**Background**
A specialist robot maker sells through dealers, who build small packing and machine-tending cells. They need a small floor-standing six-axis industrial arm with an air gripper for cartons. The dealer bolts it to a pedestal, connects it to the maker's separate control cabinet and often changes the tool later. It is a middle-priced product. The maker has a general machine shop with assembly benches, and regular suppliers for castings, forgings, mouldings, sheet metal, gears, electronics, plating and paint.

**Goals**
- Carry 7 kg at the tool face, besides the gripper, with 730 mm reach from the shoulder axis to the wrist centre.
- Withstand 140 N at the tool face, twice the payload's weight.
- Move every axis at 200°/s or more, and swing 150° either way about the base.
- Return to a taught point within ±0.05 mm.
- Grip cartons 110 to 120 mm wide, up to 1 kg.
- Hold position when power fails, and know its position when power returns.

**Constraints**
- 400 arms a year.
- Mass with gripper at most 50 kg, for two people to lift.
- Base within 250 mm wide and 350 mm deep, sockets included, mating plugs not.
- Pedestal: four M10 anchors on a 160 mm square.
- Tool face: ISO 9409-1-31.5-4-M5.
- Supply: 220 V single-phase at the cabinet; air at 6 bar in 4 mm tube. Two air lines and a signal line must be available at the forearm.
- IP54, indoors, among cardboard dust and splashes.
- Lines along the arm must not snag on cartons.
- Base rotation must be stopped mechanically at full load, reach and speed.
- Dealers must be able to replace wearing parts with the arm bolted down.

The designer's answer:

## What 7 kg at full stretch asks

I number the axes J1 (base) to J6 (tool). The upper arm is 330 mm. The forearm is 400 mm, set 35 mm above the elbow axis. Reach is 330 + √(400² + 35²) = 731.5 mm, and the tool face lies 85 mm further on.

Stretched level, the payload alone loads J2 with 7 × 9.81 × 0.816 = 56 N m. With links and gripper I estimate 136 N m at J2 and 62.7 N m at J3. At 140 N these rise to about 194 and 97 N m. These figures choose the reducers.

## Getting motors and cables past the joints

| Choice | Taken | Alternative | Why it loses |
|---|---|---|---|
| J2, J3, J5 | Fork: reducer on one side, bearing on the other | Links side by side | About 28 kg hangs beyond J2; hung 100 mm to one side, it twists links and bearing with 27 N m at rest, which costs stiffness at the tool |
| J2 motor | Below the axis, by belt | On the axis | The reducer's back is 11 mm from the middle plane; a 118 mm motor would end 107 mm out on the other side, across the cable way |
| J1 stop | Swinging pin and long pad | Fixed block, 5 mm buffer | 79 J in 5 mm means 32 kN |
| Links | Sand castings with cores | Pressure die castings | Steel dies can't draw the closed hollows |

In the J2 fork the reducer's own bearing and the 60 × 78 × 10 mm far bearing stand 98 mm apart. The cables pass through hollow far journals, with bores of 52 mm at J2, 43 at J3 and 24 at J5. The far bearings have 0.2 mm end float, so the reducer alone places each joint along its axis.

## Six drives

Strain-wave reducers give high ratios without the backlash of ordinary gears. Each has its own output bearing. Where the reducer's housing turns, the ratio gains one.

| Axis | Motor | Ratio | Motor speed at axis speed | Holding need, N m | Rated / peak, N m |
|---|---|---|---|---|---|
| J1 | 750 W | 80 | 2,667 rpm at 200°/s | none | 118 / 304 |
| J2 | 750 W | 101 | 4,040 at 240°/s | 136 | 137 / 333 |
| J3 | 400 W | 81 | 4,050 at 300°/s | 62.7 | 63 / 137 |
| J4 | 150 W | 80 | 4,800 at 360°/s | 19 | 20 / 43 |
| J5 | 100 W | 81 | 4,860 at 360°/s | 19 | 20 / 43 |
| J6 | 50 W | 50 | 5,000 at 600°/s | 3.4 | 5.4 / 18 |

The J4 and J5 case puts 7 kg at the fingertips: 7 × 9.81 × 0.231 = 15.9 N m, plus about 3 for the gripper. J6 is taken with 7 kg 50 mm off centre.

The J2 belt pulls 333 / (101 × 0.8 × 0.0223 m) = 185 N at peak. A 9 mm high-torque belt bears 250 N. The twelve M5 output screws each hold 333 / (12 × 0.036) = 770 N by friction, which about 10 kN of clamping gives.

Each motor has a 24 V brake and an absolute encoder. A lithium cell in the base keeps the encoders' turn counts.

## Stopping the base in 16 mm

J1 runs at 200°/s, the least that the brief allows, because at 300°/s the stop would send 437 N m back through a reducer with a 304 N m peak. At full reach, estimated inertias of 3.4, 4.7 and 4.8 kg m² for bare links, payload and drive train then carry ½ × 12.9 × 3.49² = 79 J. A lug under the turntable meets a 14 mm hardened pin, which tilts and crushes a 40 mm high polyurethane pad. At 0.6 kN/mm the pad takes this in 16 mm with 9.7 kN. The gripper adds about 11 J, and a motor still driving at 304 N m up to 304 × 0.029 / 0.081 = 109 J, together within the 250 J of the pin's full 29 mm; the load on pin, lug and reducer with the motor driving has still to be worked out.

Because lug and pin are narrow, the shoulder still turns 170.5° either way. The blow twists the base by 9.7 kN × 0.081 m = 786 N m, or 1.7 kN sideways at each anchor.

## Hollow links that pass each other

At 400 a year, patterns and core boxes are affordable. General walls are 4.5 mm, with draft for moulding and extra metal at bearing and reducer seats. Cast faces can stray by 1 mm each, so the upper arm's foot has 2.5 mm to the shoulder's ear on each side.

| Pieces | Material | Process |
|---|---|---|
| Base, hatch, turntable, shoulder, upper arm, elbow, forearm, wrist, covers | Aluminium A356 | Sand cast, milled or turned |
| Floor plate, belt guard | Aluminium 5052-H32 | Laser cut; guard bent |
| Motor plates, stop keeper | Steel S235, zinc plated | Laser cut |
| Shafts, bushes, journals, tool flange, J5 stop pin | Steel C45 | Turned |
| Hollow pulleys, J6 adapter, wrist ring, tool adapter | Aluminium 6061-T6 | Turned |
| Tool plate, fingers | Aluminium 6061-T6 | Milled |
| Cable tubes; lead clamps | Acetal | Turned; milled |
| Stop pads; finger pads | TPU; ABS | Milled |
| Gaskets; lead grip, pad facings | Foam; rubber | Laser cut |
| Harness clamps | Stainless 304 | Laser cut, bent |
| Encoder board | FR4 | Circuit-board supplier |

Motors, reducers, bearings, belts, small pulleys, connectors, seals and the gripper's air unit are bought.

Cover screws pull down on small lands, which leave the 0.8 mm foam at 0.5 mm however hard they are tightened.

## One harness through the turning joints

Motor leads, two air tubes and the signal line rise through a 30 mm tube in J1, then through the J2 and J3 journals and a 15 mm tube in J4. The harness is clamped on both sides of each of these joints. Free lengths of 320 to 420 mm share out the twist. The sharpest is J1's, 170° in 380 mm or 447° a metre; the leads' life at that isn't shown, and needs their supplier's figure and a cycling test. The J6 leads part at two plugs, so the wrist is wired and tried by itself.

The gripper's switch leads plug into the forearm's signal socket and run on to the gripper in one clipped sleeve with its air tubes. A lead down the outside of the whole arm would have slack for one cell's work only, and would keep the base from swinging 150° either way. A dealer can change the short lines without opening the arm, but they are exposed. Their sleeve is about 335 mm long, and half a turn of J6 would ask 340 mm even straight through the wrist.

## Holding a carton

The jaws close from 136 to 96 mm. At 60 N a jaw and a friction of 0.7 on nitrile facings, they hold 2 × 60 × 0.7 = 84 N. I estimate that a 1 kg carton asks 21 N at full speed.

## Building it and opening it again

Assembly runs upwards: J1 reducer and stop, turntable and shoulder, upper arm, elbow, forearm, wrist. The harness is made up on the floor plate and drawn up through the arm, then the hatch and covers close. The hatch hangs on service loops, so the cell is changed from behind. The J2 belt goes in through the cover opening.

## Where it meets the brief, and where it doesn't

| Target | Verdict |
|---|---|
| 730 mm reach | Met: 731.5 mm |
| 7 kg | To be tested: under 1% margin at J2 and J3. Centred at the fingertips, 7 kg takes J2 to about 146 N m and J3 to about 73, both above rated. The links must be weighed and these sums redone before release; if the tool-face case then exceeds the rating, or 7 kg is wanted at the fingertips, J2 and J3 need larger reducers |
| 140 N | Drives meet it briefly: 194 of 333 N m at J2, 97 of 137 at J3; structure to be tested |
| 200°/s | Met without margin: slowest axis J1, 200°/s |
| ±150° base swing | Met: ±170°, as no lead runs outside past the base joint |
| ±0.05 mm | To be tested |
| Cartons 110 to 120 mm, 1 kg | Width met; hold to be tested |
| Power failure | Brakes and cell fitted; to be tested |
| 50 kg | Estimated 43 kg, over my own 38.5 kg budget; to be weighed |
| Base 250 × 350 mm | Met: 206 × 312 mm |
| Pedestal, tool face | Met: four 11 mm holes on a 160 mm square; four M5 on 31.5 mm, with 40 mm rim, 20 mm recess and 5 mm pin hole |
| Forearm lines | Met: two 4 mm air unions and an 8-pin socket; the gripper takes up both air lines and the signal line |
| Supply | Air met: 4 mm unions for 10 bar. The motors are for 220 V, but the cabinet isn't in the model: its single-phase input current has to be worked out |
| IP54 | To be tested |
| No snagging | Missed for the short air tubes and switch leads from forearm to gripper |
| Mechanical base stop | To be tested: the pin reaches an estimated 535 MPa, and the drive train sends 786 × 4.8 / 12.9 = 292 N m back through a reducer with a 304 N m peak. An empty arm stops harder: folded, with little but the drive train's 4.8 kg m² left, it sends back up to 292 × √(12.9 / 4.8) = 479 N m, which is over that peak |
| Service while bolted down | Missed for the J1 motor, J1 belt and harness, which need the floor plate off, and for the J2 motor and the J1 reducer, seal and stop pad, which need the shoulder lifted off; the cell and the other belts comply |
| Middle price | Not costed; suppliers' prices for 400 a year are needed first |

J2, J3, J4 and J6 have software limits only. The controller must also keep the folded arm's fingers off the base, and restrict J4 near the end of J3 and, with this gripper, J6 near both ends of J5 and everywhere to less than half a turn either way, for which the sleeve is too short. Small shrinkage voids may remain in the larger castings, which need inspection.

Besides the open sums and tests above, four steps hold up the release, and the model that follows has neither the jacket nor the riser that they name:

1. Put the short lines from forearm to gripper under a close, smooth jacket, and try how far J5 and J6 can then turn.
2. Have the supplier confirm that the J1 reducer bears the empty arm's 479 N m as a single shock.
3. Stand the base on an open riser, so that the floor plate comes off from below; this costs height and some stiffness, and both have to be worked out.
4. Ask the buyer whether dealers may hoist the shoulder off the bolted base for the parts beneath it and the J2 motor.

design.py (build123d, millimetres) builds the pieces and their assembly, and ends with product, the parts list, where each made piece names the folder of its shop programs. Its other words: bodies: what moves as one, the first standing still; joins: how the copies of a body hold; joints: a tree, each at 0 in the pose drawn; couples: gears, screws, belts and cables; cables: drawn only; order: each copy with the way it comes from, and how far; show: about six seconds of the product at work; stands: false if it is held, hung or bolted down; mounted: what a wall, door or bench holds; yearly: how many are made in a year; spec: the ratings, loads, sizes and flows of such a product; drives: what moves each axis; tools: tool points with their payload. Part 1 of 5:

FILE: design.py
"""Six-axis industrial arm, 7 kg, 730 mm reach, with a wide air gripper."""
import math
from collections import namedtuple
from functools import cache
from types import SimpleNamespace

from build123d import *


# ---------------------------------------------------------------- axes and pose
J2_HEIGHT = 430
ARM_LENGTH, ELBOW_OFFSET, FORE_LENGTH, FLANGE_LENGTH = 330, 35, 400, 85
SWING, LEAN, DROP, TWIST = 12, 14, 25, 17
J1_RANGE, J2_RANGE, J3_RANGE, J4_RANGE, J5_RANGE, J6_RANGE = (-170, 170), (-100, 135), (-190, 70), (-185, 185), (-120, 120), (-360, 360)

# Each link's frame: the arm reaches toward -x; the belts lie on the -y side and the harness on the +y side
BASE = Rot(0, 0, -SWING)
SHOULDER = Pos(0, 0, J2_HEIGHT)
ARM = SHOULDER * Rot(0, -LEAN, 0)
ARM_HEAD = ARM * Pos(0, 0, ARM_LENGTH)
ELBOW = ARM_HEAD * Rot(0, LEAN - DROP, 0)
FORE = ELBOW * Pos(-FORE_LENGTH, 0, ELBOW_OFFSET)
WRIST = FORE * Rot(0, DROP, 0)
TOOL = WRIST * Pos(0, 0, -FLANGE_LENGTH) * Rot(0, 0, -TWIST)

WALL, COVER_WALL, SEAM, DRAFT, STOCK, LEAD_IN = 4.5, 3.5, 0.5, 2, 2, 0.5
FOAM, GASKET, LAND_D = 0.8, 0.5, 8  # each cover is screwed down on lands round its screws, which leave its foam gasket squeezed by 37%
UP, DOWN, NEAR, FAR, REAR, FRONT = (0, 0, 1), (0, 0, -1), (0, -1, 0), (0, 1, 0), (1, 0, 0), (-1, 0, 0)

# ---------------------------------------------------------------- outer form of the links
BASE_R, BASE_H = 102, 204
SKIRT_Z = BASE_H + 1 - J2_HEIGHT
# Shoulder, a quarter of each level section: z, half width, then (x, y) from the crease beside the cover round to the middle of the rear
SHOULDER_ROWS = [
    (0, 100, (56, 100), (63.5, 94), (70, 85), (74.5, 70), (75.5, 56), (76.5, 30), (77, 0)),
    (-10, 100, (55.3, 100), (62.8, 94), (69.3, 85), (73.8, 70), (74.8, 56), (75.8, 30), (76.3, 0)),
    (-25, 100, (51, 100), (59, 94), (65.5, 85), (70.5, 70), (71.5, 56), (72.5, 30), (73, 0)),
    (-42, 100, (44.5, 100), (52, 94), (58.5, 85), (63.5, 70), (65, 56), (66.5, 30), (67, 0)),
    (-60, 100, (39, 100), (45, 94), (50.5, 85), (55.5, 70), (57.5, 56), (60, 30), (61, 0)),
    (-80, 100, (36.5, 100), (41.5, 94), (46.5, 85), (51.5, 70), (55.5, 56), (62, 30), (64, 0)),
    (-100, 100, (36.5, 99.5), (41, 93.5), (46, 84), (52.5, 70), (60, 56), (73, 30), (78, 0)),
    (-120, 100.5, (38, 98), (43, 91.5), (48, 83), (57, 69), (69, 55), (84, 30), (89, 0)),
    (-145, 101, (44, 93.5), (50, 87), (56, 79), (67, 67), (78, 54), (91.5, 29), (96, 0)),
    (-175, 101.5, (53, 87.5), (59, 81.5), (65, 75.5), (76, 64.5), (85.5, 52), (96, 28), (100, 0)),
]
SKIRT_ANGLES = (37, 42, 47, 55, 63, 76, 90)  # where those points lie on the round skirt
EAR_IN, EAR_FLOOR, EAR_SEAM = 56.5, 66.5, 70
EAR_COVER_END, EAR_COVER_ARC = -124, 160
SADDLE = [(-125, -179), (-97, -147), (-71, -121), (-38, -101), (0, -91), (40, -101), (70, -110), (100, -121), (125, -130)]  # clears the upper arm, as cast and painted, at both ends of J2
SADDLE_DIP = 3

# Upper arm in side view (x, z), from the rear of its waist over the elbow and down the front; then round the foot
ARM_TOP = [(100, 141), (98, 184), (91, 239), (79, 295), (64, 345), (46, 376), (17, 393), (-17, 393), (-46, 376), (-63, 347), (-63, 313), (-51, 284), (-37, 245), (-30, 202), (-29, 170), (-31, 141)]
ARM_FOOT = [(-39, 98), (-55, 56), (-71, 24), (-75, -5), (-65, -37.5), (-37.5, -65), (0, -75), (38, -65), (64, -41), (77, -12), (84, 20), (89, 56), (94, 96)]
WAIST, WAIST_R = (34.5, 141), 65.5  # the round lower end of the side covers
FOOT_HALF, CHEEK_IN, ARM_SEAM, ARM_CROWN = 54, 53.5, 62, 4
ARM_COVER_EDGE = [(ARM_SEAM + GASKET, 0), (68, 0.4), (73, 1.1), (77.5, 2.4), (81.5, 4.7), (84.5, 8), (86, 12)]  # y, and how far it stands in
FOOT_EDGE = [(4.5, -2.2), (2.5, -1.4), (1, -0.2), (0, 1.4)]  # the blend round the foot's side faces: how far under the face, and how far it stands in
CROTCH_R, SCOOP_R, SCOOP_HALF, SCOOP_SINK = 122, 60, 59, 6  # the scoops are sunk beyond the forearm's axis, so that they clear the elbow's flanks as cast and painted

# Elbow and forearm, cross sections: x, half width, bottom, top, height of the widest line, fullness (0 an ellipse, 1 nearly square)
ROOT_R, ELBOW_SEAM = 57.5, -85
ELBOW_ROWS = [
    (ELBOW_SEAM, ROOT_R, ELBOW_OFFSET - ROOT_R, ELBOW_OFFSET + ROOT_R, ELBOW_OFFSET, 0), (-72, 57, -33, 93, 33, 0.1), (-55, 54, -48, 94, 29, 0.35), (-30, 50, -58, 94, 24, 0.6),
    (0, 49.5, -61, 92, 19, 0.75), (30, 49.5, -62, 84, 12, 0.8), (55, 49, -62, 69, 3, 0.8), (73, 47, -61, 47, -7, 0.8), (84, 42, -58, 20, -19, 0.75), (89, 33, -51, -3, -27, 0.6), (91, 20, -41, -18, -30, 0.4),
]
ELBOW_HALF, ELBOW_BARREL_R, ELBOW_FLAT_R = 51, 62.5, 69
LID_SLOPE = 15
ELBOW_LID = Plane((65, 0, 0), x_dir=FAR, z_dir=Vector(REAR).rotate(Axis.Y, -LID_SLOPE))  # the rear cover's seat
FORE_ROOT = FORE_LENGTH + ELBOW_SEAM - 1
FORE_ROWS = [(x, half, -high, high, 0, full) for x, half, high, full in [
    (0, 66, 50, 0.85), (100, 66, 52.5, 0.85), (140, 66, 53.5, 0.85), (190, 65, 54.5, 0.8), (220, 63, 55.5, 0.68), (250, 60, 56, 0.45), (275, 58, 56.5, 0.2), (295, 57.5, 57, 0.04), (FORE_ROOT, ROOT_R, ROOT_R, 0)]]
FORK_IN, FORE_SEAM, FORK_R = 44, 52, 88
FORE_COVER_END, FORE_COVER_ARC = 278, 70
FORE_COVER_TRIM = [(198, 48.5), (238, 39.5), (FORE_COVER_END, 21.5)]  # an arc that cuts the covers' flanks back to a land of 1 mm where the skin runs out
WRIST_R, WRIST_HALF, NOSE_R, NOSE_Z = 48, 42, 46.5, -55


# ---------------------------------------------------------------- lofting
def eased(rows, count):
    """Rows of numbers at even steps, on curves that pass through the given rows and never overshoot them."""
    steps = [math.hypot(b[0] - a[0], max(abs(v - u) for u, v in zip(a[1:], b[1:]))) for a, b in zip(rows, rows[1:])]
    rates = [[(v - u) / h for u, v in zip(a, b)] for a, b, h in zip(rows, rows[1:], steps)]
    slopes = [rates[0], *([2 * p * q / (p + q) if p * q > 0 else 0 for p, q in zip(a, b)] for a, b in zip(rates, rates[1:])), rates[-1]]
    out = []
    for i in range(count):
        s, k = i * sum(steps) / (count - 1), 0
        while k < len(steps) - 1 and s > steps[k]:
            s, k = s - steps[k], k + 1
        t, h = s / steps[k], steps[k]
        out.append([(1 + 2 * t) * (1 - t) ** 2 * a + t * (1 - t) ** 2 * h * p + t * t * (3 - 2 * t) * b + t * t * (t - 1) * h * q for a, b, p, q in zip(rows[k], rows[k + 1], slopes[k], slopes[k + 1])])
    return out


def curve(points, ways=None, closed=False):
    """A spline with one step of its parameter from point to point, so that the sections of a loft match."""
    return Edge.make_spline([Vector(p) for p in points], ways, periodic=closed, parameters=list(range(len(points) + closed)), scale=False)


def oval(x, half, bottom, top, mid, full):
    """The upper and the lower edge of a cross section at x."""
    edges = []
    for way, high in ((1, top - mid), (-1, mid - bottom)):
        turns = [(math.cos(k * math.pi / 16), math.sin(k * math.pi / 16)) for k in range(17)]
        swell = [1 + full * ((c ** 6 + s ** 6) ** (-1 / 6) - 1) for c, s in turns]
        points = [(x, way * half * c * r, mid + way * high * s * r) for (c, s), r in zip(turns, swell)]
        edges.append(curve(points, [Vector(0, 0, end * way * high * math.pi / 16) for end in (1, -1)]))
    return edges


def hull(rows, wall=0):
    """A smooth solid along x through rows; with a wall, the room inside it."""
    rows = eased(rows, 20)
    sections = []
    for k, (x, half, bottom, top, mid, full) in enumerate(rows):
        a, b = rows[max(k - 1, 0)], rows[min(k + 1, len(rows) - 1)]
        thick = [wall * min(math.hypot(1, (b[i] - a[i]) / (b[0] - a[0])), 1.6) for i in (1, 2, 3)]
        sections.append(oval(x, half - thick[0], bottom + thick[1], top - thick[2], mid, full))
    return Solid.make_loft([Wire(edges) for edges in sections]), sections[0]


@cache
def traced(points, count=60):
    """Evenly spaced points and tangents of the closed side view through points, taken anticlockwise."""
    line = Edge.make_spline([Vector(p) for p in points], periodic=True)
    return [(line.position_at(k / count), line.tangent_at(k / count)) for k in range(count)]


def side_view(points, y, inset=0, parts=6):
    """That side view at y, standing in by inset, as a chain of tangent edges."""
    spots = [(p + t.rotate(Axis.Z, 90) * inset, t) for p, t in traced(tuple(points))]
    step, edges = len(spots) // parts, []
    for k in range(0, len(spots), step):
        run = [(Vector(p.X, y, p.Y), Vector(t.X, 0, t.Y)) for p, t in (spots + spots)[k:k + step + 1]]
        edges.append(curve([p for p, _ in run], [run[i][1] * (run[i][0] - run[j][0]).length for i, j in ((0, 1), (-1, -2))]))
    return Wire(edges)


def slab(points, levels):
    """A smooth solid across the arm: the side view through points, standing in by so much at each (y, inset)."""
    return Solid.make_loft([side_view(points, y, inset) for y, inset in levels])


def crowned(half, crown, inset=0):
    """Levels for a slab that bulges by crown in the middle."""
    return [(half * k / 3, inset + crown * ((k / 3) ** 2 - 1)) for k in range(-3, 4)]


def ring(pcd, count, start=0, centre=(0, 0)):
    return [polar(pcd / 2, start + 360 * k / count, centre) for k in range(count)]


def polar(r, angle, centre=(0, 0)):
    return (centre[0] + r * math.cos(math.radians(angle)), centre[1] + r * math.sin(math.radians(angle)))


def peg(at, way, r, length, taper=0):
    """A boss from a point along a direction, narrowing by a draft angle."""
    plane = Plane(at, z_dir=way)
    return Solid.make_cone(r, r - length * math.tan(math.radians(taper)), length, plane) if taper else Solid.make_cylinder(r, length, plane)


def block(x0, x1, y0, y1, z0, z1):
    (x0, x1), (y0, y1), (z0, z1) = sorted((x0, x1)), sorted((y0, y1)), sorted((z0, z1))
    return Solid.make_box(x1 - x0, y1 - y0, z1 - z0, Plane((x0, y0, z0)))


# ---------------------------------------------------------------- skins
def shoulder_section(z, half, *xy, wall=0):
    """Four edges: the two side faces between their creases, and the rear and the front."""
    points = [Vector(x, y, z) for x, y in zip(xy[::2], xy[1::2])]
    if wall:
        chain = [Vector(0, half, z), *points, Vector(points[-2].X, -points[-2].Y, z)]
        points = [p + ((b - p).normalized() + (p - a).normalized()).normalized().rotate(Axis.Z, -90) * wall for a, p, b in zip(chain, chain[1:], chain[2:])]
        points[0].Y += half - wall - points[0].Y if xy[1] >= half else 0
    rear = points + [Vector(p.X, -p.Y, z) for p in points[-2::-1]]
    w, sag = points[0].X, max(half - wall - points[0].Y, 0)
    flank = [Vector(w * t, points[0].Y + sag * (1 - t * t) * (1 + (t * sag / w) ** 2), z) for t in (-1, -0.5, 0, 0.5, 1)]
    steps = [0, 1, 2.1, 3.8, 5.4, 8.3, 11.5]
    steps += [2 * steps[-1] - s for s in steps[-2::-1]]
    turned = lambda line: [Vector(-p.X, -p.Y, z) for p in line]
    return [curve(flank), Edge.make_spline(rear, parameters=steps), curve(turned(flank)), Edge.make_spline(turned(rear), parameters=steps)]


def with_round_end(body, rim, way):
    """The body closed by half a turn of its end section about the y axis; rim is the half of that section which sweeps."""
    with BuildPart() as whole:
        add(body)
        add(Solid.revolve(Face(Wire([*rim, Edge.make_line(rim[-1] @ 1, rim[0] @ 0)])), 180, Axis((0, 0, 0), way)))
    return whole.part


@cache
def shoulder_skin(wall=0):
    skirt = [(z, r, *(polar(r, 90 - a) for a in SKIRT_ANGLES)) for z, r in ((-205, BASE_R - 0.2), (SKIRT_Z - 12, BASE_R))]
    rows = eased([(z, half, *(v for p in points for v in p)) for z, half, *points in SHOULDER_ROWS + skirt], 26)
    sections = [shoulder_section(*row, wall=wall) for row in rows]
    rear = sections[0][1]
    rim = [Edge.make_line((0, (rear @ 0).Y, 0), rear @ 0), rear, Edge.make_line(rear @ 1, (0, (rear @ 1).Y, 0))]
    return with_round_end(Solid.make_loft([Wire(edges) for edges in sections]), rim, NEAR)


@cache
def arm_skin(wall=0):
    return slab(ARM_TOP + ARM_FOOT, crowned(ARM_SEAM + 2 * STOCK, ARM_CROWN, wall + 0.2))


ARM_COVER = ARM_TOP + [polar(WAIST_R, a, WAIST) for a in range(210, 360, 30)]


@cache
def elbow_skin(wall=0):
    return hull(ELBOW_ROWS if not wall else [(x - wall * (x > 60), *row) for x, *row in ELBOW_ROWS], wall * 0.9)[0]


@cache
def fore_skin(wall=0):
    body, (upper, lower) = hull(FORE_ROWS, wall)
    return with_round_end(body, [upper], NEAR)


# ---------------------------------------------------------------- drives, all
# Rated and peak torque are the reducer's own, or what its motor gives through it where that is less: 80%, and 55% at J4, whose seals run on the fast shaft.
Gear = namedtuple("Gear", "kind size ratio rated peak od flange pcd count screw body depth out_z out_d out_pcd out_count out_screw hub bore recess recess_depth stub stub_pcd stub_screw grams")
GEAR1 = Gear("hollow shaft", 32, 80, 118, 304, 147, 11, 132, 12, 5, 115, 32.5, 25, 97, 72, 12, 5, 44, 36, 36, 2.5, 54, 45, 4, 4360)
GEAR2 = Gear("hat", 32, 100, 137, 333, 138, 11, 126, 12, 5, 113, 19, 25, 97, 72, 12, 5, 30, 19, 60, 3, 0, 0, 0, 2900)
GEAR3 = Gear("hat", 25, 80, 63, 137, 107, 9, 98, 12, 4, 88, 16, 21, 76, 57, 12, 4, 23, 14, 46, 3, 0, 0, 0, 1350)
GEAR4 = Gear("hollow shaft", 17, 80, 20, 43, 84, 7, 74, 12, 3, 64, 28.5, 20, 54, 40, 12, 3, 24, 19, 19, 2.5, 32, 25.5, 3, 1000)
GEAR5 = Gear("flat", 20, 80, 20, 43, 84, 6, 77, 12, 3, 70, 6.5, 15, 54, 40, 12, 3, 15, 8, 32, 2, 0, 0, 0, 540)
GEAR6 = Gear("flat", 17, 50, 5.4, 18, 76, 7, 69, 6, 3, 60, 2, 19, 55, 48, 8, 3, 15, 8, 22, 2, 0, 0, 0, 420)
STUB_LENGTH, STUB_SCREWS = 7, 6  # input end of the hollow reducers

Plug = namedtuple("Plug", "name tongue body high")  # tongue and body along and across the motor; an encoder plug enters no power socket, nor a power plug an encoder's
LARGE_PLUG, SMALL_PLUG, ENCODER_PLUG = Plug("Motor plug", (9, 9), (13, 13), 11), Plug("Small motor plug", (7, 7), (9, 9), 6), Plug("Encoder plug", (10, 3.5), (12, 7), 6)
Motor = namedtuple("Motor", "watts frame length flange pilot pcd count screw shaft shaft_length plug_at plug lead grams")
MOTOR750 = Motor(750, 80, 118, 8, 70, 90, 4, 6, 19, 25, 59, LARGE_PLUG, 7, 2700)
MOTOR750_SHORT = MOTOR750._replace(shaft_length=19)  # at J2, where the shaft ends flush with its pulley
MOTOR400 = Motor(400, 60, 112, 7, 50, 70, 4, 5, 14, 16.5, 52, LARGE_PLUG, 6, 1500)
MOTOR150 = Motor(150, 40, 104, 6, 30, 46, 2, 3, 8, 12.5, 78, SMALL_PLUG, 4.2, 720)
MOTOR100 = Motor(100, 40, 92, 6, 30, 46, 2, 3, 8, 12.5, 70, SMALL_PLUG, 4.2, 600)
MOTOR50 = Motor(50, 40, 78, 6, 30, 46, 2, 3, 8, 18, 50, SMALL_PLUG, 4.2, 480)
MOTOR_PILOT_H, SOCKET_H, PLUG_GAP, PLUG_GRIP = 2.5, 2.5, 1, 0.02
SIGNAL_D, AIR_D, BUTTON_LEAD_D, LEAD_D = 3.6, 4, 2.2, 2.5
Key = namedtuple("Key", "width length shaft_depth hub_depth")
KEYS = {19: Key(6, 14, 3.5, 2.8), 14: Key(5, 10, 3, 2.3), 8: Key(2, 6, 1.2, 1)}  # DIN 6885, by shaft

# HTD, ISO 13050: pitch line over the pulley, belt's back; the groove's depth, root radius, flank angle and tip radius; the belt tooth's height, radius and fillet; flange's thickness
Teeth = namedtuple("Teeth", "pitch under back deep root flank corner tooth rim")
HTD5, HTD3 = Teeth(5, 0.57, 1.2, 2.2, 1.6, 6, 0.48, (2.06, 1.49, 0.43), 1.5), Teeth(3, 0.38, 0.9, 1.3, 0.95, 9, 0.3, (1.17, 0.87, 0.26), 1)
Belt = namedtuple("Belt", "form width teeth length bore")
# The belts are of the high-torque grade, which bears 250 N on 9 mm of 5M. The J2 belt pulls 76 N at rated torque and 185 at peak; it is narrow enough to go down
# between its motor's pulley and the shoulder's wall, and slides onto that pulley from there
BELT1, BELT2, BELT3, BELT4, BELT5 = Belt(HTD5, 15, 40, 435, 19), Belt(HTD5, 9, 28, 435, 19), Belt(HTD5, 9, 24, 480, 14), Belt(HTD3, 6, 40, 225, 8), Belt(HTD3, 6, 30, 351, 8)


def span(belt):
    return (belt.length - belt.teeth * belt.form.pitch) / 2


def pitch_r(belt):
    return belt.teeth * belt.form.pitch / (2 * math.pi)


def pulley_length(belt):
    return belt.width + 2 * belt.form.rim


# J2, J3 and J5 are forks. The reducer's housing lies in the inner link and its output is bolted to the fork; the input shaft passes through that output.
# face: the output from the middle plane; floor: where bush and journal bear on the fork; half: the inner link's half width; pulley: where the pulley begins; hub: its length outside the pulley
Fork = namedtuple("Fork", "gear belt face floor half pulley bush_flange bush_t shaft_bearing collar support journal_pilot journal_bore journal_flange journal_t journal_pcd journal_screws journal_screw hub", defaults=[0])
FORK2 = Fork(GEAR2, BELT2, 55, 65, FOOT_HALF, 72, 84, 2.5, (20, 42, 12), 25, (60, 78, 10), 65, 52, 88, 3, 77, 6, 4, 6)
FORK3 = Fork(GEAR3, BELT3, 52, 60, ELBOW_HALF, 66.5, 67, 2, (15, 32, 9), 19, (50, 65, 7), 54, 43, 73, 2.5, 64, 6, 4)
FORK5 = Fork(GEAR5, BELT5, 42.5, 49, WRIST_HALF, 53.5, 47, 1.5, (10, 19, 5), 12.5, (30, 42, 7), 33, 24, 47, 2, 40, 4, 3)
CIRCLIPS = {20: (19, 1.2, 4), 15: (14.3, 1, 3.6), 10: (9.6, 1, 3.3)}  # DIN 471, by shaft: groove, thickness, lug
SEAT_RUN_ON, PLAY, TABLE_PLAY = 3.5, 0.03, 0.15  # the bearing seat beyond its bearing; what a pilot is under its bore
GRIP, SUPPORT_GRIP = 0.01, 0.02  # interference of the shaft bearings on their shafts, k5, and of the support bearings in their links, N7
SLIP, END_FLOAT = 0.016, 0.2  # the journals slide in their bearings, g6, and each bearing has end float, so that the reducer alone places a joint along its axis

J1_SEAT, J1_BELT_Z, J1_MOTOR_Z, J1_PLATE_T = 107.5, 56, 73, 6
J1_OUT = J1_SEAT + GEAR1.out_z
J1_PLATE_SCREWS = [(x, y) for x in (97, 119) for y in (-50, 50)]
J2_MOTOR, J2_PLATE_T, J2_PLATE_TOP = (0, -span(BELT2)), 6, -81
J2_PLATE_SCREWS = [(-29, -92), (0, -99), (29, -92)]
J3_BELT_ANGLE, J3_PLATE_T = -79, 4
J3_MOTOR = polar(span(BELT3), J3_BELT_ANGLE, (0, ARM_LENGTH))
J3_PLATE_SCREWS = [(u, v) for u in (-13, 13) for v in (-39, 39)]  # along and across the belt
J4_SEAT, J4_BELT_X, J4_MOTOR_X, J4_BELT_ANGLE, SMALL_PLATE_T = -91, -47.5, -39, -80, 3
J4_MOTOR = polar(span(BELT4), J4_BELT_ANGLE, (0, ELBOW_OFFSET))
J4_PLATE_SCREWS = [(u, 26) for u in (-25, 3)]
J4_SEAL = (100, 5)
J4_OUT = FORE_LENGTH + J4_SEAT - GEAR4.out_z  # in the forearm
J5_PLATE_SCREWS = [(u, v) for u in (-10, 10) for v in (-28, 28)]
J6_MOTOR_Z, J6_SEAT = -49, NOSE_Z
TENSION = 4  # travel of each motor in its slots
TUBE1, TUBE4 = (34, 30, 46, 86), (17.5, 15, 34, 68)  # cable tubes: outside, bore, flange, length
TUBE_FLANGE_T = 3
Wheel = namedtuple("Wheel", "gear belt width hub reach heads")  # the pulley on a hollow reducer: its teeth's width, hub, length to the input's face, recess for the screws
WHEEL1, WHEEL4 = Wheel(GEAR1, BELT1, 15, 58, 19.5, 5), Wheel(GEAR4, BELT4, 7, 34.5, 11.5, 3.5)
WHEEL_PILOT_H = 2.5
# Motor plates, about the motor's axis with u away from the driven pulley: outline, slots, their screws, thickness, and whether a spring balance hooks into an eye
# to tension the belt. At J2 a force gauge pushes on the plate's top edge, and at J4 on the motor
Plate = namedtuple("Plate", "motor outline slots screw t eye", defaults=[False])
EYE_D, EYE_R, EYE_OUT = 7, 8, 5
PLATE1 = Plate(MOTOR750, [(u, side * v) for side in (-1, 1) for u, v in ((41, 41), (10, 58), (-31, 58), (-31, 44), (-41, 40))[::side]], [(x - span(BELT1), y) for x, y in J1_PLATE_SCREWS], 6, J1_PLATE_T, True)
PLATE2 = Plate(MOTOR750, [(u, v) for u, v in ((41, -40.5), (41, 40.5), (J2_MOTOR[1] - J2_PLATE_TOP, 40.5), (J2_MOTOR[1] - J2_PLATE_TOP, -40.5))], [(J2_MOTOR[1] - z, x) for x, z in J2_PLATE_SCREWS], 5, J2_PLATE_T)
PLATE3 = Plate(MOTOR400, [(-33, -33), (-20, -45), (20, -45), (33, -33), (33, 33), (20, 45), (-20, 45), (-33, 33)], J3_PLATE_SCREWS, 4, J3_PLATE_T, True)
PLATE4 = Plate(MOTOR150, [(-33, -31), (10, -31), (22, -12), (22, 21), (-12, 21), (-22, 10), (-33, -18)], [(u, -v) for u, v in J4_PLATE_SCREWS], 4, SMALL_PLATE_T)
PLATE5 = Plate(MOTOR100, [(-24, -34), (24, -34), (24, 34), (-24, 34)], J5_PLATE_SCREWS, 3, SMALL_PLATE_T, True)

# ---------------------------------------------------------------- base
FOOT_SIZE, FOOT_H, ANCHOR_PITCH = 206, 16, 160
BOX_HALF, BOX_END, BOX_TOP, BOX_EDGE_R, HATCH_END, HATCH_WALL, SILL = 65, 140, 202, 8, 179, 6, 12
BASE_BORE_R, BASE_LIP_R, DECK_T = 97, 91, 13.5
FLOOR_R, FLOOR_HALF, FLOOR_END, FLOOR_T, FLOOR_RECESS = 99.5, 62, 135, 3, 3.5
FLOOR_SCREWS = [polar(92, a) for a in (90, 180, 270)] + [(129, y) for y in (-17, 17)]
HATCH_SCREWS = [(y, z) for y in (-57, 57) for z in (105, 190)] + [(y, 9) for y in (-29, 29)]
POWER_SOCKET, SIGNAL_SOCKET, USER_SOCKET, AIR_INLETS = (32, 156), (-42, 32), (-46, 84), [(-46, 150), (-46, 130)]
POWER_SHELL, POWER_BORE, POWER_FLANGE, POWER_FLANGE_T, POWER_PITCH = 44.45, 41.5, 50.8, 3, 39.7  # MIL-DTL-5015 box receptacle, shell 28
SIGNAL_SHELL = (23, 20, 25)  # shell, thread, across the flats
HATCH_EARTH, BASE_EARTHS, EARTH_BOSS, EARTH_WASHER_T, TAG_T = (-16, 156), [(y, 10.5) for y in (8, -8)], (12, 1), 0.5, 0.8  # each tag lies on a toothed washer, on a milled face that is left bare
EARTH_BAR_AT, EARTH_BAR_SIZE, EARTH_BAR_SCREWS, EARTH_WAYS, EARTH_WAY_Z = (91, -28), (60, 7, 9), [(x, 0) for x in (-26, 26)], range(-18, 19, 6), 4
CELL, CELL_CLIP_D, CELL_SCREW, CELL_COUPLING_AT = (14.5, 50), 13.5, (34, 50), (-16, 100)
Coupling = namedtuple("Coupling", "wide high plug socket tabs")  # a plug and its socket in a lead: their section and lengths, and the sides on which the socket has a screw tab
CELL_COUPLING, POWER_COUPLING, TAB_T, TAB_W = Coupling(8, 7, 9, 14, (-1,)), Coupling(48, 20, 14, 22, (-1, 1)), 2, 10
WRIST_COUPLINGS = Coupling(9, 9, 10, 14, (1,)), Coupling(9, 6, 10, 14, (-1,))  # J6 power and encoder
POWER_COUPLING_AT, USER_PLUG_D, SIGNAL_PLUG_D, REAR_PLUG_H, USER_SOCKET_BACK = (96, 24), 9, 16, 8, 10
# The J1 belt runs in a tray that hangs on four pillars under the deck. The harness lies below it, and rises through its grommet, which is narrower than the turning tube above
PILLARS, PILLAR_H, PILLAR_FLATS, PILLAR_STUD, PILLAR_TOP = [polar(GEAR1.pcd / 2, a) for a in (60, 120, 240, 300)], 55, 7, 8, J1_SEAT - DECK_T + 1.5
GUARD_T, GUARD_BEND_R, GUARD_HALF, GUARD_END, GUARD_H, GUARD_WALL_X, GUARD_EAR_R = 2, 2, 40, 157, 25, (48, 149), 6
GUARD_Z, GROMMET = PILLAR_TOP - PILLAR_H - GUARD_T, (28, 34, 40, 2.5)  # its bore, groove, outside and lips
BOARD_SIZE, BOARD_X, BOARD_Z, BOARD_T = (40, 104), -60, 6.5, 1.6
BOARD_HOLES = [(x, y) for x in (-14, 14) for y in (-48, 48)]
ENCODER_SOCKETS, TRUNK_SOCKET, CELL_SOCKET = [(16, y) for y in (36, 21.6, 7.2, -7.2, -21.6, -36)], (-12, -20), (-12, 34)
LEAD_CLAMP_X, LEAD_CLAMP_SIZE, LEAD_GROOVE = -21, (8, 82, 4), (4, 1.5)  # two such bars squeeze the encoder leads, 15 from their sockets so that each plug can be pulled; a groove's width and depth
LEAD_CLAMP_SCREWS = [(0, y) for y in (-29, 29)]
TABLE_R, TABLE_Z, TABLE_T, TABLE_FLOOR, TABLE_PCD = 92, BASE_H + 2, 12, 10, 169
TABLE_ANGLES = [side + a for side in (90, 270) for a in (-20, 20)]  # under the shoulder's covers, from where a long key reaches the screws
TABLE_SCREWS, TABLE_GRIP, TABLE_SEAT_D, TABLE_SEAT_PCD = [polar(TABLE_PCD / 2, a) for a in TABLE_ANGLES], 10, 40, 145
TABLE_DOWEL, TABLE_DOWEL_IN, LIP_Z = polar(TABLE_PCD / 2, 180), 7, 194
# The J1 stop. At 170.5 degrees either way a lug under the turntable meets a hardened pin, which tilts in its socket and crushes a curved pad between two abutments.
# At full reach and speed the links, 7 kg and the drive train (3.4, 4.7 and 4.8 kg m2) bring 79 J. The pad, at 0.6 kN a mm, takes that in 16 mm with 9.7 kN; the pin then
# bends to 535 MPa and the lug to 80. The pin is free for 29 mm, which is 250 J
STOP_R, STOP_PIN, STOP_FOOT, STOP_SOCKET = 81, (14, 100), 104, (18, 10)
STOP_PAD_R, STOP_PAD_Z, STOP_PAD_T, STOP_PAD_ANGLE, STOP_PLAY = (71.5, BASE_LIP_R - 0.5), 146, 40, 60, 0.4
STOP_SHELF_R, STOP_SHELF_T, STOP_ABUTMENT, STOP_SWING = 76, 6, 12, 30  # the last two in degrees
KEEPER_R, KEEPER_Z, KEEPER_T = 65, STOP_PAD_Z + STOP_PAD_T, 4
STOP_SCREWS = [polar(82, 180 + side * (STOP_PAD_ANGLE + STOP_ABUTMENT / 2)) for side in (1, -1)]
STOP_LUG, STOP_LUG_H = [(x, side * y) for side in (-1, 1) for x, y in ((88, 6.5), (76, 6.5), (57, 17))[::side]], 11
J1_SEAL, J1_SEAL_PLAY, J1_SEAL_SQUEEZE = (95, 99, 2), 0.4, 0.4  # its groove: radii, depth

# ---------------------------------------------------------------- covers and fittings
EAR_SCREWS, EAR_SCREW_Y = [(0, 64), (62, 14), (-62, 14), (41, -71), (-41, -71)], 87
ARM_SCREWS, ARM_SCREW_Y = [(60, 330), (-25, 382), (-45, 289), (-21, 173), (38, 84), (91, 174)], 74
ARM_NOTCHES, NOTCH_W = (16, 115, 205, 180, 273, 3), 12  # the way that each screw's notch opens
FORE_SCREWS, FORE_SCREW_Y = [(54, 41), (54, -41), (196, 43), (196, -43)], 55
LID_SCREWS, LID_SCREW_H = [(u, v) for side in (1, -1) for u, v in ((side * 37, 53), (side * 32, -48))], 4
CLAMP_PITCH, CLAMP_IN, CLAMP_H, CLAMP_T, CLAMP_W, CLAMP_R = 50, 29, 19, 1.2, 12, 1.5  # harness clamps
CLAMP_FOOT = CLAMP_PITCH / 2 + 6
FLOOR_CLAMP_SPOTS, CLINCH_HOLE, CLINCH_H = [(58, 20), (40, -52)], 5.4, 2
EAR_CLAMP_Z, ARM_CLAMP = -92, (34, 230)
# A cushioned clip in the elbow ends the harness's loop round J3 and begins its loop through J4; one in the forearm ends that. Bore, reach, and where the screw goes in
ELBOW_CLIP_D, ELBOW_CLIP_REACH, ELBOW_CLIP_AT, ELBOW_CLIP_BOSS = 19, 16, (-14, 0, 54), (11, 12)
FORE_CLIP_D, FORE_CLIP_REACH, FORE_CLIP_AT = 12.5, 13, (214, -FORK_IN, -1)
BUTTON_X, BUTTON_Z = -61, 97
AIR_OUTLETS, SPARE_PORTS, TOOL_SOCKET_X, PORT_Z = (225, 239), (194, 207), 171, 53.5
WEB_X, PLUG_D, PLUG_X = J4_OUT - 9, 50, FORK_R + 1
CLIP_D, CLIP_T, CLIP_REACH, SPACER_H, CELL_REACH = 10, 1.2, 20, 15, 16
LEAD_CLIP_D, LEAD_CLIP_REACH, LEAD_CLIP_X = 8, 12, 46  # holds the J6 leads where their slack coil round J5 ends
LEAD_Z, WRIST_COUPLING_X, COIL_R, COIL_Y = -10, 76, 27, 56.5
ZERO_D = 4  # each axis is at zero when the round edge of a key gauge of this width lies in a pair of notches across its seam; the two have their floors on one radius
J3_ZERO_R, J3_ZERO_RIB_R, J5_ZERO_R, J6_ZERO_DEPTH = 66.5, 8, 47.5, 3
BELT_RELIEF_Y, BELT_RELIEF_W = 63, 35  # milled in the forearm covers, 1.5 clear of the J5 pulleys

# ---------------------------------------------------------------- wrist and tool
LEAD_GRIP_Y, LEAD_GRIP_T, LEAD_GRIP_D = 29.5, 5, 38  # a slit rubber disc, squeezed into the wrist, that holds the J6 leads
# The J5 stop. A steel pin in the far cheek runs in a groove in the wrist, and at 122 degrees either way meets a curved pad at the groove's end
# At full speed the wrist, 7 kg and the drive train bring 5.1 J, which the pad takes in 8 mm with 1.3 kN, about what the drive's peak gives; that is 70 MPa in the pin and 95 in its seat
J5_STOP_R, J5_STOP_AT, J5_GROOVE, J5_GROOVE_ANGLE, J5_PAD, J5_PAD_ANGLE = 35, 45, (12, 6), 161, (12.4, 5.5), 130
J5_PIN_NOSE, J5_PIN_SEAT, J5_PIN_HEAD, J5_PIN_GRIP = 10, 14, (18, 2), 0.04
RING_D, RING_H, RING_SCREW_Z, RING_GROOVE = 85, 18, 13, (11.4, 12.6)
FLANGE_D, FLANGE_DISC, FLANGE_T = 62, 6, 11
ISO_RIM, ISO_RECESS, ISO_PCD, ISO_PIN = 40, 20, 31.5, 5  # ISO 9409-1-31.5-4-M5
ADAPTER_D, ADAPTER_T, PLATE_SIZE, PLATE_T, PLATE_CORNER = 118, 12, (124, 120), 14, 15
LUG_X, LUG_D, LUG_HOLE, PLATE_PILOT = 92, 60, 44, 50
PLATE_SCREWS, GRIPPER_SCREWS = [(x, y) for x in (-46, 46) for y in (-14, 14)], [(x, y) for x in (-19, 19) for y in (-34, 34)]
GRIPPER_TOP, GRIPPER_SIZE = -ADAPTER_T - PLATE_T, (55, 84, 50)
JAW_Y, JAW_T, JAW_RANGE, GRIPPER_PORTS = 64, 10, (-12, 8), [(-18, -64), (18, -64)]
RODS, FINGER_HOLES = [(15, -41), (-15, -62)], [(-15, -41), (15, -62)]
JAW_BORE, JAW_ROD, PISTON_T = 16, 10, 8
FINGER_W, FINGER_T, FINGER_TOP, FINGER_KNEE, FINGER_STEP, FINGER_END, FINGER_R = 56, 13, -31, -74, 8, -146, 6
PAD_SIZE, PAD_CORNER, PAD_Z, PAD_SCREWS, FACING_T = (52, 10, 62), 4, -97, (-12, 12), 2  # the pads run to the fingers' tips, and are faced with rubber
TOOL_DOWEL, PLATE_DOWELS, GRIPPER_DOWELS = (4, 12), [(46, 0)], [(19, y) for y in (-25, 25)]  # off centre, so that plate and gripper go on one way only
DOWEL_SLOT = 5.5, TOOL_DOWEL[0] + PLAY, 6.5  # length, width, depth: the plate takes one of the gripper's dowels in a hole and the other in a slot that points at it
POCKET_R, POCKET_DEPTH, CORNER_POCKET_DEPTH = 5, 9, 11  # adapter, plate and fingers are pocketed on their hidden sides to save weight
ADAPTER_POCKET, SPOKE_W = (28, 55), 42  # its radii; the two spokes that carry the plate's screws


# ---------------------------------------------------------------- holes, bores and seats
# Each is a set of spots on a face, whose outward direction is out; it goes depth into the metal and clears above over the face; pitch is a thread's, or a countersink's diameter.
Cut = namedtuple("Cut", "kind spots out d depth above pitch", defaults=(0, 0))
COARSE = {3: 0.5, 4: 0.7, 5: 0.8, 6: 1, 8: 1.25}
CLEAR = {3: 3.4, 4: 4.5, 5: 5.5, 6: 6.6, 8: 9, 10: 11}
HEAD = {3: 5.5, 4: 7, 5: 8.5, 6: 10, 8: 13}


def on_level(z, points):
    return [(x, y, z) for x, y in points]


def on_side(y, points):
    return [(x, y, z) for x, z in points]


def on_end(x, points):
    return [(x, y, z) for y, z in points]


def turned(points, angle, centre=(0, 0)):
    return [polar(math.hypot(u, v), angle + math.degrees(math.atan2(v, u)), centre) for u, v in points]


def tapped(spots, out, size, depth, through=False, pitch=0):
    return Cut("tapped through" if through else "tapped", spots, out, size, depth, 0, pitch or COARSE[size])


def drilled(spots, out, d, depth, above=0):
    return Cut("drilled", spots, out, d, depth, above)


def reamed(spots, out, d, depth, blind=False):
    return Cut("reamed blind" if blind else "reamed", spots, out, d, depth)


def sunk(spots, out, d, above):
    """A counterbore or spot face whose floor lies at the spots."""
    return Cut("sunk", spots, out, d, 0, above)


def countersunk(spots, out, size, depth):
    """For ISO 10642 screws."""
    return Cut("countersunk", spots, out, CLEAR[size], depth, 0, 2.25 * size)


def zero_notch(spot, out, length):
    """A half-round notch in an edge, whose inner end lies at the spot."""
    return sunk([spot], out, ZERO_D, length)


def bored(spot, out, d, depth):
    """A finished bore with a lead-in."""
    return Cut("bored", [spot], out, d, depth)


@cache
def cutter(kind, d, depth, above, pitch):
    r, core, top = d / 2, (d - pitch) / 2, above + 0.01
    section = [(0, top), (r, top), (r, -depth), (0, -depth)]
    if kind == "bored":
        section[1:2] = [(r + LEAD_IN + top, top), (r, -LEAD_IN)]
    if kind == "countersunk":
        section[1:2] = [(pitch / 2 + top, top), (r, r - pitch / 2)]
    if kind == "tapped":
        section[3:] = [(core, -depth), (core, -depth - 3 * pitch), (0, -depth - 3 * pitch - 0.6 * core)]
    if kind == "reamed blind":
        section[2:] = [(r, -depth - 0.8), (r - 0.1, -depth - 0.8), (r - 0.1, -depth - 1.5), (0, -depth - 1.5 - 0.6 * r)]
    return Solid.revolve(Face(Wire.make_polygon([(x, 0, z) for x, z in section])), 360, Axis.Z)


def cut(*cuts):
    for c in cuts:
        add([cutter(c.kind, c.d, c.depth, c.above, c.pitch).moved(Plane(spot, z_dir=c.out).location) for spot in c.spots], mode=Mode.SUBTRACT)


def flange_ring(gear, centre=(0, 0)):
    return ring(gear.pcd, gear.count, 15 if gear.count == 12 else 0, centre)


def output_ring(gear, centre=(0, 0)):
    return ring(gear.out_pcd, gear.out_count, 180 / gear.out_count, centre)


def journal_ring(fork, centre=(0, 0)):
    return ring(fork.journal_pcd, fork.journal_screws, 45 if fork.journal_screws == 4 else 0, centre)


def motor_ring(motor):
    return ring(motor.pcd, motor.count, 45)


def fork_cuts(fork, inner, depth, centre=(0, 0)):
    """In the outer link: pilot bore and bolt circle for the reducer's output on one side, seat of the support journal on the other."""
    g, (x, z) = fork.gear, centre
    return [sunk([(x, -fork.floor, z)], NEAR, fork.bush_flange + 3, depth), bored((x, -fork.floor, z), NEAR, g.recess, fork.floor - fork.face + STOCK),
            drilled(on_side(-fork.floor, output_ring(g, centre)), NEAR, CLEAR[g.out_screw], fork.floor - fork.face + 0.5),
            sunk([(x, fork.floor, z)], FAR, fork.journal_flange + 3, depth), bored((x, fork.floor, z), FAR, fork.journal_pilot, fork.floor - inner + 0.5),
            tapped(on_side(fork.floor, journal_ring(fork, centre)), FAR, fork.journal_screw, fork.floor - inner + 0.1, True)]


def seat_cuts(fork, web, wall):
    """In the inner link: the reducer's pocket, pilot and tapped web on one side, the support bearing's seat on the other."""
    g, (_, outer, width) = fork.gear, fork.support
    seat = fork.face - g.out_z
    return [sunk([(0, -seat, 0)], NEAR, g.od + 1, fork.half - seat + STOCK), bored((0, -seat, 0), NEAR, g.body, web + 0.1), tapped(on_side(-seat, flange_ring(g)), NEAR, g.screw, web + 0.1, True),
            bored((0, fork.half, 0), FAR, outer - SUPPORT_GRIP, width)]


def pad_r(fork):
    return fork.gear.out_d / 2 + 0.5


def fork_pad(fork, inner, centre=(0, 0)):
    """The raised face inside the fork that the output bears on, with its stock."""
    return peg((centre[0], -inner - 1, centre[1]), FAR, pad_r(fork), inner + 1 - fork.face + STOCK)


def pad_facing(fork, centre=(0, 0)):
    return peg((centre[0], -fork.face, centre[1]), FAR, pad_r(fork) + 0.5, 2 * STOCK)


def seat_cores(fork):
    """Cored holes under the seats of an inner link."""
    g, out = fork.gear, fork.half + STOCK
    return [peg((0, -out, 0), FAR, g.od / 2 - STOCK, out - fork.face + g.out_z - STOCK), peg((0, -out, 0), FAR, g.body / 2 - STOCK, out), peg((0, out, 0), NEAR, fork.support[1] / 2 - 2.5, out - 20)]


def fork_cores(fork, inner, outer, centre=(0, 0)):
    """Cored holes under the bores of an outer link."""
    return [peg((centre[0], s * outer, centre[1]), (0, -s, 0), d / 2 - STOCK, outer - inner + 5) for s, d in ((-1, fork.gear.recess), (1, fork.journal_pilot))]


def prism(points, plane, height, corner=0):
    """A straight prism on a plane from a polygon with rounded corners."""
    face = Face(Wire.make_polygon([plane.from_local_coords(p) for p in points]))
    return Solid.extrude(face.fillet_2d(corner, face.vertices()) if corner else face, plane.z_dir * height)


def oblong(x0, x1, y0, y1):
    return [(x0, y0), (x1, y0), (x1, y1), (x0, y1)]


def side_prism(points, y0, y1, corner=0):
    """A prism across the arm from a side view."""
    return prism(points, Plane.XZ.offset(-max(y0, y1)), abs(y1 - y0), corner)


def sector(r0, r1, middle, half):
    """A piece of a ring, reaching half degrees to either side of a direction."""
    with BuildSketch() as piece:
        Circle(r1)
        Circle(r0, mode=Mode.SUBTRACT)
        Polygon((0, 0), *(polar(2 * r1, middle + k * half) for k in (-1, 0, 1)), align=None, mode=Mode.INTERSECT)
    return piece.face()


def curved_slot(r, middle, half, width):
    with BuildSketch() as slot:
        with BuildLine() as way:
            CenterArc((0, 0), r, middle - half, 2 * half)
        SlotArc(way.edge(), width)
    return slot.face()


def raised(face, z, height):
    return Solid.extrude(face.moved(Pos(0, 0, z)), (0, 0, height))


def lathe(profile):
    """Turns a half section (radius, z) about z in the part that is being built."""
    with BuildSketch(Plane.XZ) as section:
        Polygon(*profile, align=None)
    revolve(section.sketch, axis=Axis.Z)


# ---------------------------------------------------------------- base
def box_section(inset=0, bottom=0):
    """The rear box across (y, z); its roof falls to both sides for draft."""
    half, top = BOX_HALF - inset, BOX_TOP - inset
    with BuildSketch() as section:
        Polygon((-half, bottom), (half, bottom), (half, top - 1.5), (0, top), (-half, top - 1.5), align=None)
        fillet(section.vertices().group_by(Axis.Y)[1], max(BOX_EDGE_R - inset, 3))
    return section.face()


@cache
def base_form():
    half = FOOT_SIZE / 2
    with BuildPart() as form:
        with BuildSketch(Plane.XY.offset(-STOCK)) as foot:
            Polygon((half + 2, 0), (half, half), (-half, half), (-half - 2, 0), (-half, -half), (half, -half), align=None)
            fillet([v for v in foot.vertices() if abs(v.Y) > 1], half - ANCHOR_PITCH / 2)
        extrude(amount=FOOT_H + 2 * STOCK)
        add(prism([(-half, -STOCK), (half, -STOCK), (half, FOOT_H - 0.5), (0, FOOT_H + STOCK), (-half, FOOT_H - 0.5)], Plane.YZ.offset(-BOX_END), 2 * BOX_END), mode=Mode.INTERSECT)
        add(peg((0, 0, -STOCK), UP, BASE_R, BASE_H + 2 * STOCK))
        extrude(Plane.YZ * box_section(bottom=-STOCK), amount=BOX_END + STOCK)
    return form.part

@cache
def base_room():
    deck, side = J1_SEAT - DECK_T, BOX_HALF - WALL
    with BuildPart() as room:
        add([peg((0, 0, -STOCK), UP, BASE_BORE_R, LIP_Z + STOCK), peg((0, 0, LIP_Z), UP, BASE_LIP_R, BASE_H + STOCK - LIP_Z)])
        extrude(Plane.YZ * box_section(WALL, -STOCK), amount=BOX_END + STOCK)
        with BuildPart(mode=Mode.SUBTRACT):  # the deck that carries the reducer, on four ribs
            add([peg((0, 0, deck + 3), UP, BASE_BORE_R + 2, 7), peg((0, 0, deck), UP, GEAR1.od / 2 + 1, DECK_T + STOCK)])
            add([prism([(GEAR1.od / 2 - 2, deck + 4), (BASE_BORE_R + 2, deck + 4), (BASE_BORE_R + 2, deck - 35), (GEAR1.od / 2 - 2, deck - 5)], Plane.XZ.offset(-2.5), 5).rotate(Axis.Z, a) for a in (90, 110, 180, 270)])
            add([block(GEAR1.od / 2 + 1.5, BOX_END, -side + 1, side - 1, 0, BASE_H), peg((0, 0, 0), UP, GEAR1.body / 2 - STOCK, BASE_H)], mode=Mode.SUBTRACT)
        add([block(89, 127, s * 43, s * BOX_HALF, J1_MOTOR_Z - STOCK, J1_MOTOR_Z + 11) for s in (1, -1)], mode=Mode.SUBTRACT)  # pads for the motor plate
        add([block(BOX_END - 17, BOX_END + 5, -35.5, 35.5, -5, SILL + 3), block(BOX_END - 5.5, BOX_END + 5, -BOX_HALF, BOX_HALF, -5, SILL + 2)], mode=Mode.SUBTRACT)
        add([peg((x, y, -STOCK), UP, 7.5, 18) for x, y in FLOOR_SCREWS[:3]], mode=Mode.SUBTRACT)
        add([peg((BOX_END + STOCK, y, z), FRONT, 6, 20) for y, z in HATCH_SCREWS[:4]], mode=Mode.SUBTRACT)
        add([block(BOX_END - 16, BOX_END + STOCK, math.copysign(53, y), math.copysign(BOX_HALF, y), J1_MOTOR_Z + 1, z) for y, z in HATCH_SCREWS[0:4:2]], mode=Mode.SUBTRACT)  # webs that feed the hatch's middle bosses from the motor's pads
        with BuildPart(mode=Mode.SUBTRACT):  # the J1 stop's pocket, with a gap in its shelf for the pin, and the boss for the pin's foot
            add(raised(sector(STOP_SHELF_R, BASE_BORE_R + 2, 180, STOP_PAD_ANGLE + STOP_ABUTMENT), STOP_PAD_Z - STOP_SHELF_T, STOP_SHELF_T + STOP_PAD_T))
            add([raised(sector(STOP_SHELF_R - 1, BASE_LIP_R, 180, STOP_PAD_ANGLE), STOP_PAD_Z, STOP_PAD_T), raised(sector(STOP_SHELF_R - 1, BASE_LIP_R, 180, STOP_SWING), STOP_PAD_Z - STOP_SHELF_T, STOP_SHELF_T)], mode=Mode.SUBTRACT)
            add(peg((-STOP_R, 0, STOP_FOOT - 1), UP, STOP_SOCKET[0] / 2 + 5, STOP_SOCKET[1] + 1))
    return room.part


def floor_outline(play=0):
    with BuildSketch() as outline:
        Circle(FLOOR_R + play)
        with Locations((FLOOR_END / 2, 0)):
            Rectangle(FLOOR_END + 2 * play, 2 * (FLOOR_HALF + play))
        fillet([v for v in outline.vertices() if abs(v.Y) > 1], 8)
    return outline.face()


J1_PADS, J1_PAD_R = [oblong(80, 134, s * 36, s * 60) for s in (1, -1)], 8
J1_ZERO = polar(BASE_R + 0.5, 120)
BASE_CUTS = [
    sunk([(0, 0, J1_SEAT)], UP, GEAR1.od + 4, STOP_FOOT + STOP_SOCKET[1] + 0.5 - J1_SEAT), bored((0, 0, J1_SEAT), UP, GEAR1.body, DECK_T + 0.1), tapped(on_level(J1_SEAT, flange_ring(GEAR1)), UP, GEAR1.screw, DECK_T + 0.1, True),
    sunk([(-STOP_R, 0, STOP_FOOT)], UP, STOP_SOCKET[0], STOP_SOCKET[1] + 1), tapped(on_level(KEEPER_Z, STOP_SCREWS), UP, 5, 13), zero_notch((*J1_ZERO, BASE_H - 6), UP, 6),
    sunk(on_level(FOOT_H - 1.5, ring(ANCHOR_PITCH * math.sqrt(2), 4, 45)), UP, 20, 3), drilled(on_level(0, ring(ANCHOR_PITCH * math.sqrt(2), 4, 45)), DOWN, CLEAR[10], FOOT_H),
    reamed(on_level(0, [(-62, -94), (62, 94)]), DOWN, 8, FOOT_H + 1), tapped(on_level(FLOOR_RECESS, FLOOR_SCREWS), DOWN, 4, 8),
    sunk(on_level(PILLAR_TOP, PILLARS), DOWN, 10, 2), tapped(on_level(PILLAR_TOP, PILLARS), DOWN, 4, J1_SEAT + STOCK - PILLAR_TOP + 0.1, True),
    tapped(on_level(J1_MOTOR_Z, J1_PLATE_SCREWS), DOWN, 6, 11.1, True), tapped(on_end(BOX_END, HATCH_SCREWS + BASE_EARTHS), REAR, 4, 10),
]


def make_base():
    with BuildPart() as base:
        add(base_form())
        add(base_room(), mode=Mode.SUBTRACT)
        add([block(-200, 200, -200, 200, -10, 0), block(-200, 200, -200, 200, BASE_H, BASE_H + 10), block(BOX_END, 200, -200, 200, -10, BASE_H + 10)], mode=Mode.SUBTRACT)
        extrude(floor_outline(SEAM), amount=FLOOR_RECESS, mode=Mode.SUBTRACT)
        add([prism(pad, Plane.XY.offset(J1_MOTOR_Z - 5), 5, J1_PAD_R) for pad in J1_PADS], mode=Mode.SUBTRACT)
        with BuildSketch(Plane.XY.offset(BASE_H)):  # groove for the J1 dust seal
            Circle(J1_SEAL[1])
            Circle(J1_SEAL[0], mode=Mode.SUBTRACT)
        extrude(amount=-J1_SEAL[2], mode=Mode.SUBTRACT)
        cut(*BASE_CUTS)
    return base.part


GUARD_FLOOR = GUARD_HALF - GUARD_BEND_R - GUARD_T, GUARD_END - GUARD_BEND_R - GUARD_T  # where the side walls' and the rear wall's bends begin
GUARD_CUTS = [drilled(on_level(GUARD_T, PILLARS), UP, CLEAR[4], GUARD_T), drilled([(0, 0, GUARD_T)], UP, GROMMET[1], GUARD_T)]


def guard_floor():
    with BuildSketch() as floor:
        RectangleRounded(2 * (PILLARS[0][0] + GUARD_EAR_R), 2 * (PILLARS[0][1] + GUARD_EAR_R), GUARD_EAR_R)
        Polygon(*oblong(0, GUARD_WALL_X[1], -GUARD_FLOOR[0], GUARD_FLOOR[0]), align=None)
        Polygon(*oblong(0, GUARD_FLOOR[1], GUARD_T - GUARD_FLOOR[0], GUARD_FLOOR[0] - GUARD_T), align=None)
    return floor.face()


def guard_wall(plane, start, length):
    """A wall bent up from the floor, in a plane across its bend."""
    with BuildSketch(plane) as section:
        with Locations((start, GUARD_BEND_R + GUARD_T)):
            add(sector(GUARD_BEND_R, GUARD_BEND_R + GUARD_T, -45, 45))
        Polygon(*oblong(start + GUARD_BEND_R, start + GUARD_BEND_R + GUARD_T, GUARD_BEND_R + GUARD_T, GUARD_H), align=None)
    extrude(section.sketch, amount=length / 2, both=True)


def make_belt_guard():
    (front, rear), (side, end) = GUARD_WALL_X, GUARD_FLOOR
    with BuildPart() as guard:
        extrude(guard_floor(), amount=GUARD_T, dir=UP)
        for s in (1, -1):
            guard_wall(Plane(((front + rear) / 2, 0, 0), x_dir=(0, s, 0), z_dir=(s, 0, 0)), side, rear - front)
        guard_wall(Plane.XZ, end, 2 * (side - GUARD_T))
        cut(*GUARD_CUTS)
    return guard.part


def coupling_screws(c):
    return [(c.socket / 2, side * (c.wide + TAB_W) / 2) for side in c.tabs]


FLOOR_NUTS = [*(spot for at in FLOOR_CLAMP_SPOTS for spot in ring(CLAMP_PITCH, 2, 90, at)), *turned(coupling_screws(POWER_COUPLING), 180, POWER_COUPLING_AT), *turned(EARTH_BAR_SCREWS, 0, EARTH_BAR_AT)]
STANDOFFS = [(BOARD_X + x, y) for x, y in BOARD_HOLES] + [(LEAD_CLAMP_X + x, y) for x, y in LEAD_CLAMP_SCREWS]
FLOOR_CUTS = [countersunk(on_level(0, FLOOR_SCREWS), DOWN, 4, FLOOR_T), drilled(on_level(0, STANDOFFS), DOWN, 4.2, FLOOR_T), drilled(on_level(0, FLOOR_NUTS), DOWN, CLINCH_HOLE, FLOOR_T)]


def make_floor_plate():  # bedded in sealant
    with BuildPart() as plate:
        extrude(floor_outline(), amount=FLOOR_T)
        cut(*FLOOR_CUTS)
    return plate.part


LEAD_CLAMP_CUTS = [drilled(on_level(0, LEAD_CLAMP_SCREWS), UP, CLEAR[3], LEAD_CLAMP_SIZE[2])]


def make_lead_clamp():
    wide, long, t = LEAD_CLAMP_SIZE
    with BuildPart() as bar:
        Box(wide, long, t, align=(Align.CENTER, Align.CENTER, Align.MAX))
        with BuildSketch():
            with Locations(*[(0, y) for _, y in ENCODER_SOCKETS]):
                Rectangle(wide, LEAD_GROOVE[0])
        extrude(amount=-LEAD_GROOVE[1], mode=Mode.SUBTRACT)
        cut(*LEAD_CLAMP_CUTS)
    return bar.part


def stop_pad_outline():
    with BuildSketch() as outline:
        add(sector(*STOP_PAD_R, 180, STOP_PAD_ANGLE - STOP_PLAY))
        fillet(outline.vertices(), 2)
    return outline.face()


STOP_PAD_HOLE = STOP_PIN[0] - 0.4  # grips the pin
STOP_PAD_CUTS = [drilled([(-STOP_R, 0, STOP_PAD_T)], UP, STOP_PAD_HOLE, STOP_PAD_T)]


def make_stop_pad():  # polyurethane, 95 Shore A
    with BuildPart() as pad:
        extrude(stop_pad_outline(), amount=STOP_PAD_T, dir=UP)
        cut(*STOP_PAD_CUTS)
    return pad.part


def keeper_outline():
    with BuildSketch() as outline:
        add(sector(KEEPER_R, STOP_PAD_R[1], 180, STOP_PAD_ANGLE + STOP_ABUTMENT))
        add(sector(STOP_R - STOP_PIN[0] / 2 - 0.3, BASE_R, 180, STOP_SWING + math.degrees(STOP_PIN[0] / 2 / STOP_R)), mode=Mode.SUBTRACT)
        fillet(outline.vertices(), 4)
    return outline.face()


KEEPER_CUTS = [countersunk(on_level(KEEPER_T, STOP_SCREWS), UP, 5, KEEPER_T)]


def make_stop_keeper():  # holds the pad down, ties the abutments together and guides the pin
    with BuildPart() as keeper:
        extrude(keeper_outline(), amount=KEEPER_T, dir=UP)
        cut(*KEEPER_CUTS)
    return keeper.part


def hatch_form(stock=0):
    """The base's rear cover, drawn along x."""
    with BuildPart() as form:
        loft([Plane.YZ.offset(BOX_END + GASKET - stock) * box_section(0, 2), Plane.YZ.offset(HATCH_END + stock) * box_section(1.2, 3.2)])
    return form.part


def hatch_room():
    with BuildPart() as room:
        loft([Plane.YZ.offset(BOX_END - 2 * STOCK) * box_section(4, 6), Plane.YZ.offset(HATCH_END - HATCH_WALL) * box_section(5.5, 7.5)])
        add([peg((HATCH_END, y, z), FRONT, 8, 45, DRAFT) for y, z in HATCH_SCREWS], mode=Mode.SUBTRACT)
        add(peg((HATCH_END, *HATCH_EARTH), FRONT, EARTH_BOSS[0] / 2, HATCH_WALL + EARTH_BOSS[1] + STOCK), mode=Mode.SUBTRACT)
    return room.part


def shell(form, room, cuts, *recesses):
    """A cover, with a land at the foot of each screw's hole."""
    with BuildPart() as cover:
        add(form)
        add([room, *recesses], mode=Mode.SUBTRACT)
        add([peg(Vector(spot) - Vector(c.out) * c.depth, c.out, LAND_D / 2, 2 * GASKET) for c in cuts if c.kind == "drilled" for spot in c.spots])
        cut(*cuts)
    return cover.part


POWER_SCREWS = ring(POWER_PITCH * math.sqrt(2), 4, 45)
CELL_COUPLING_SCREW = (CELL_COUPLING_AT[0] + (CELL_COUPLING.wide + TAB_W) / 2, CELL_COUPLING_AT[1] - CELL_COUPLING.socket / 2)
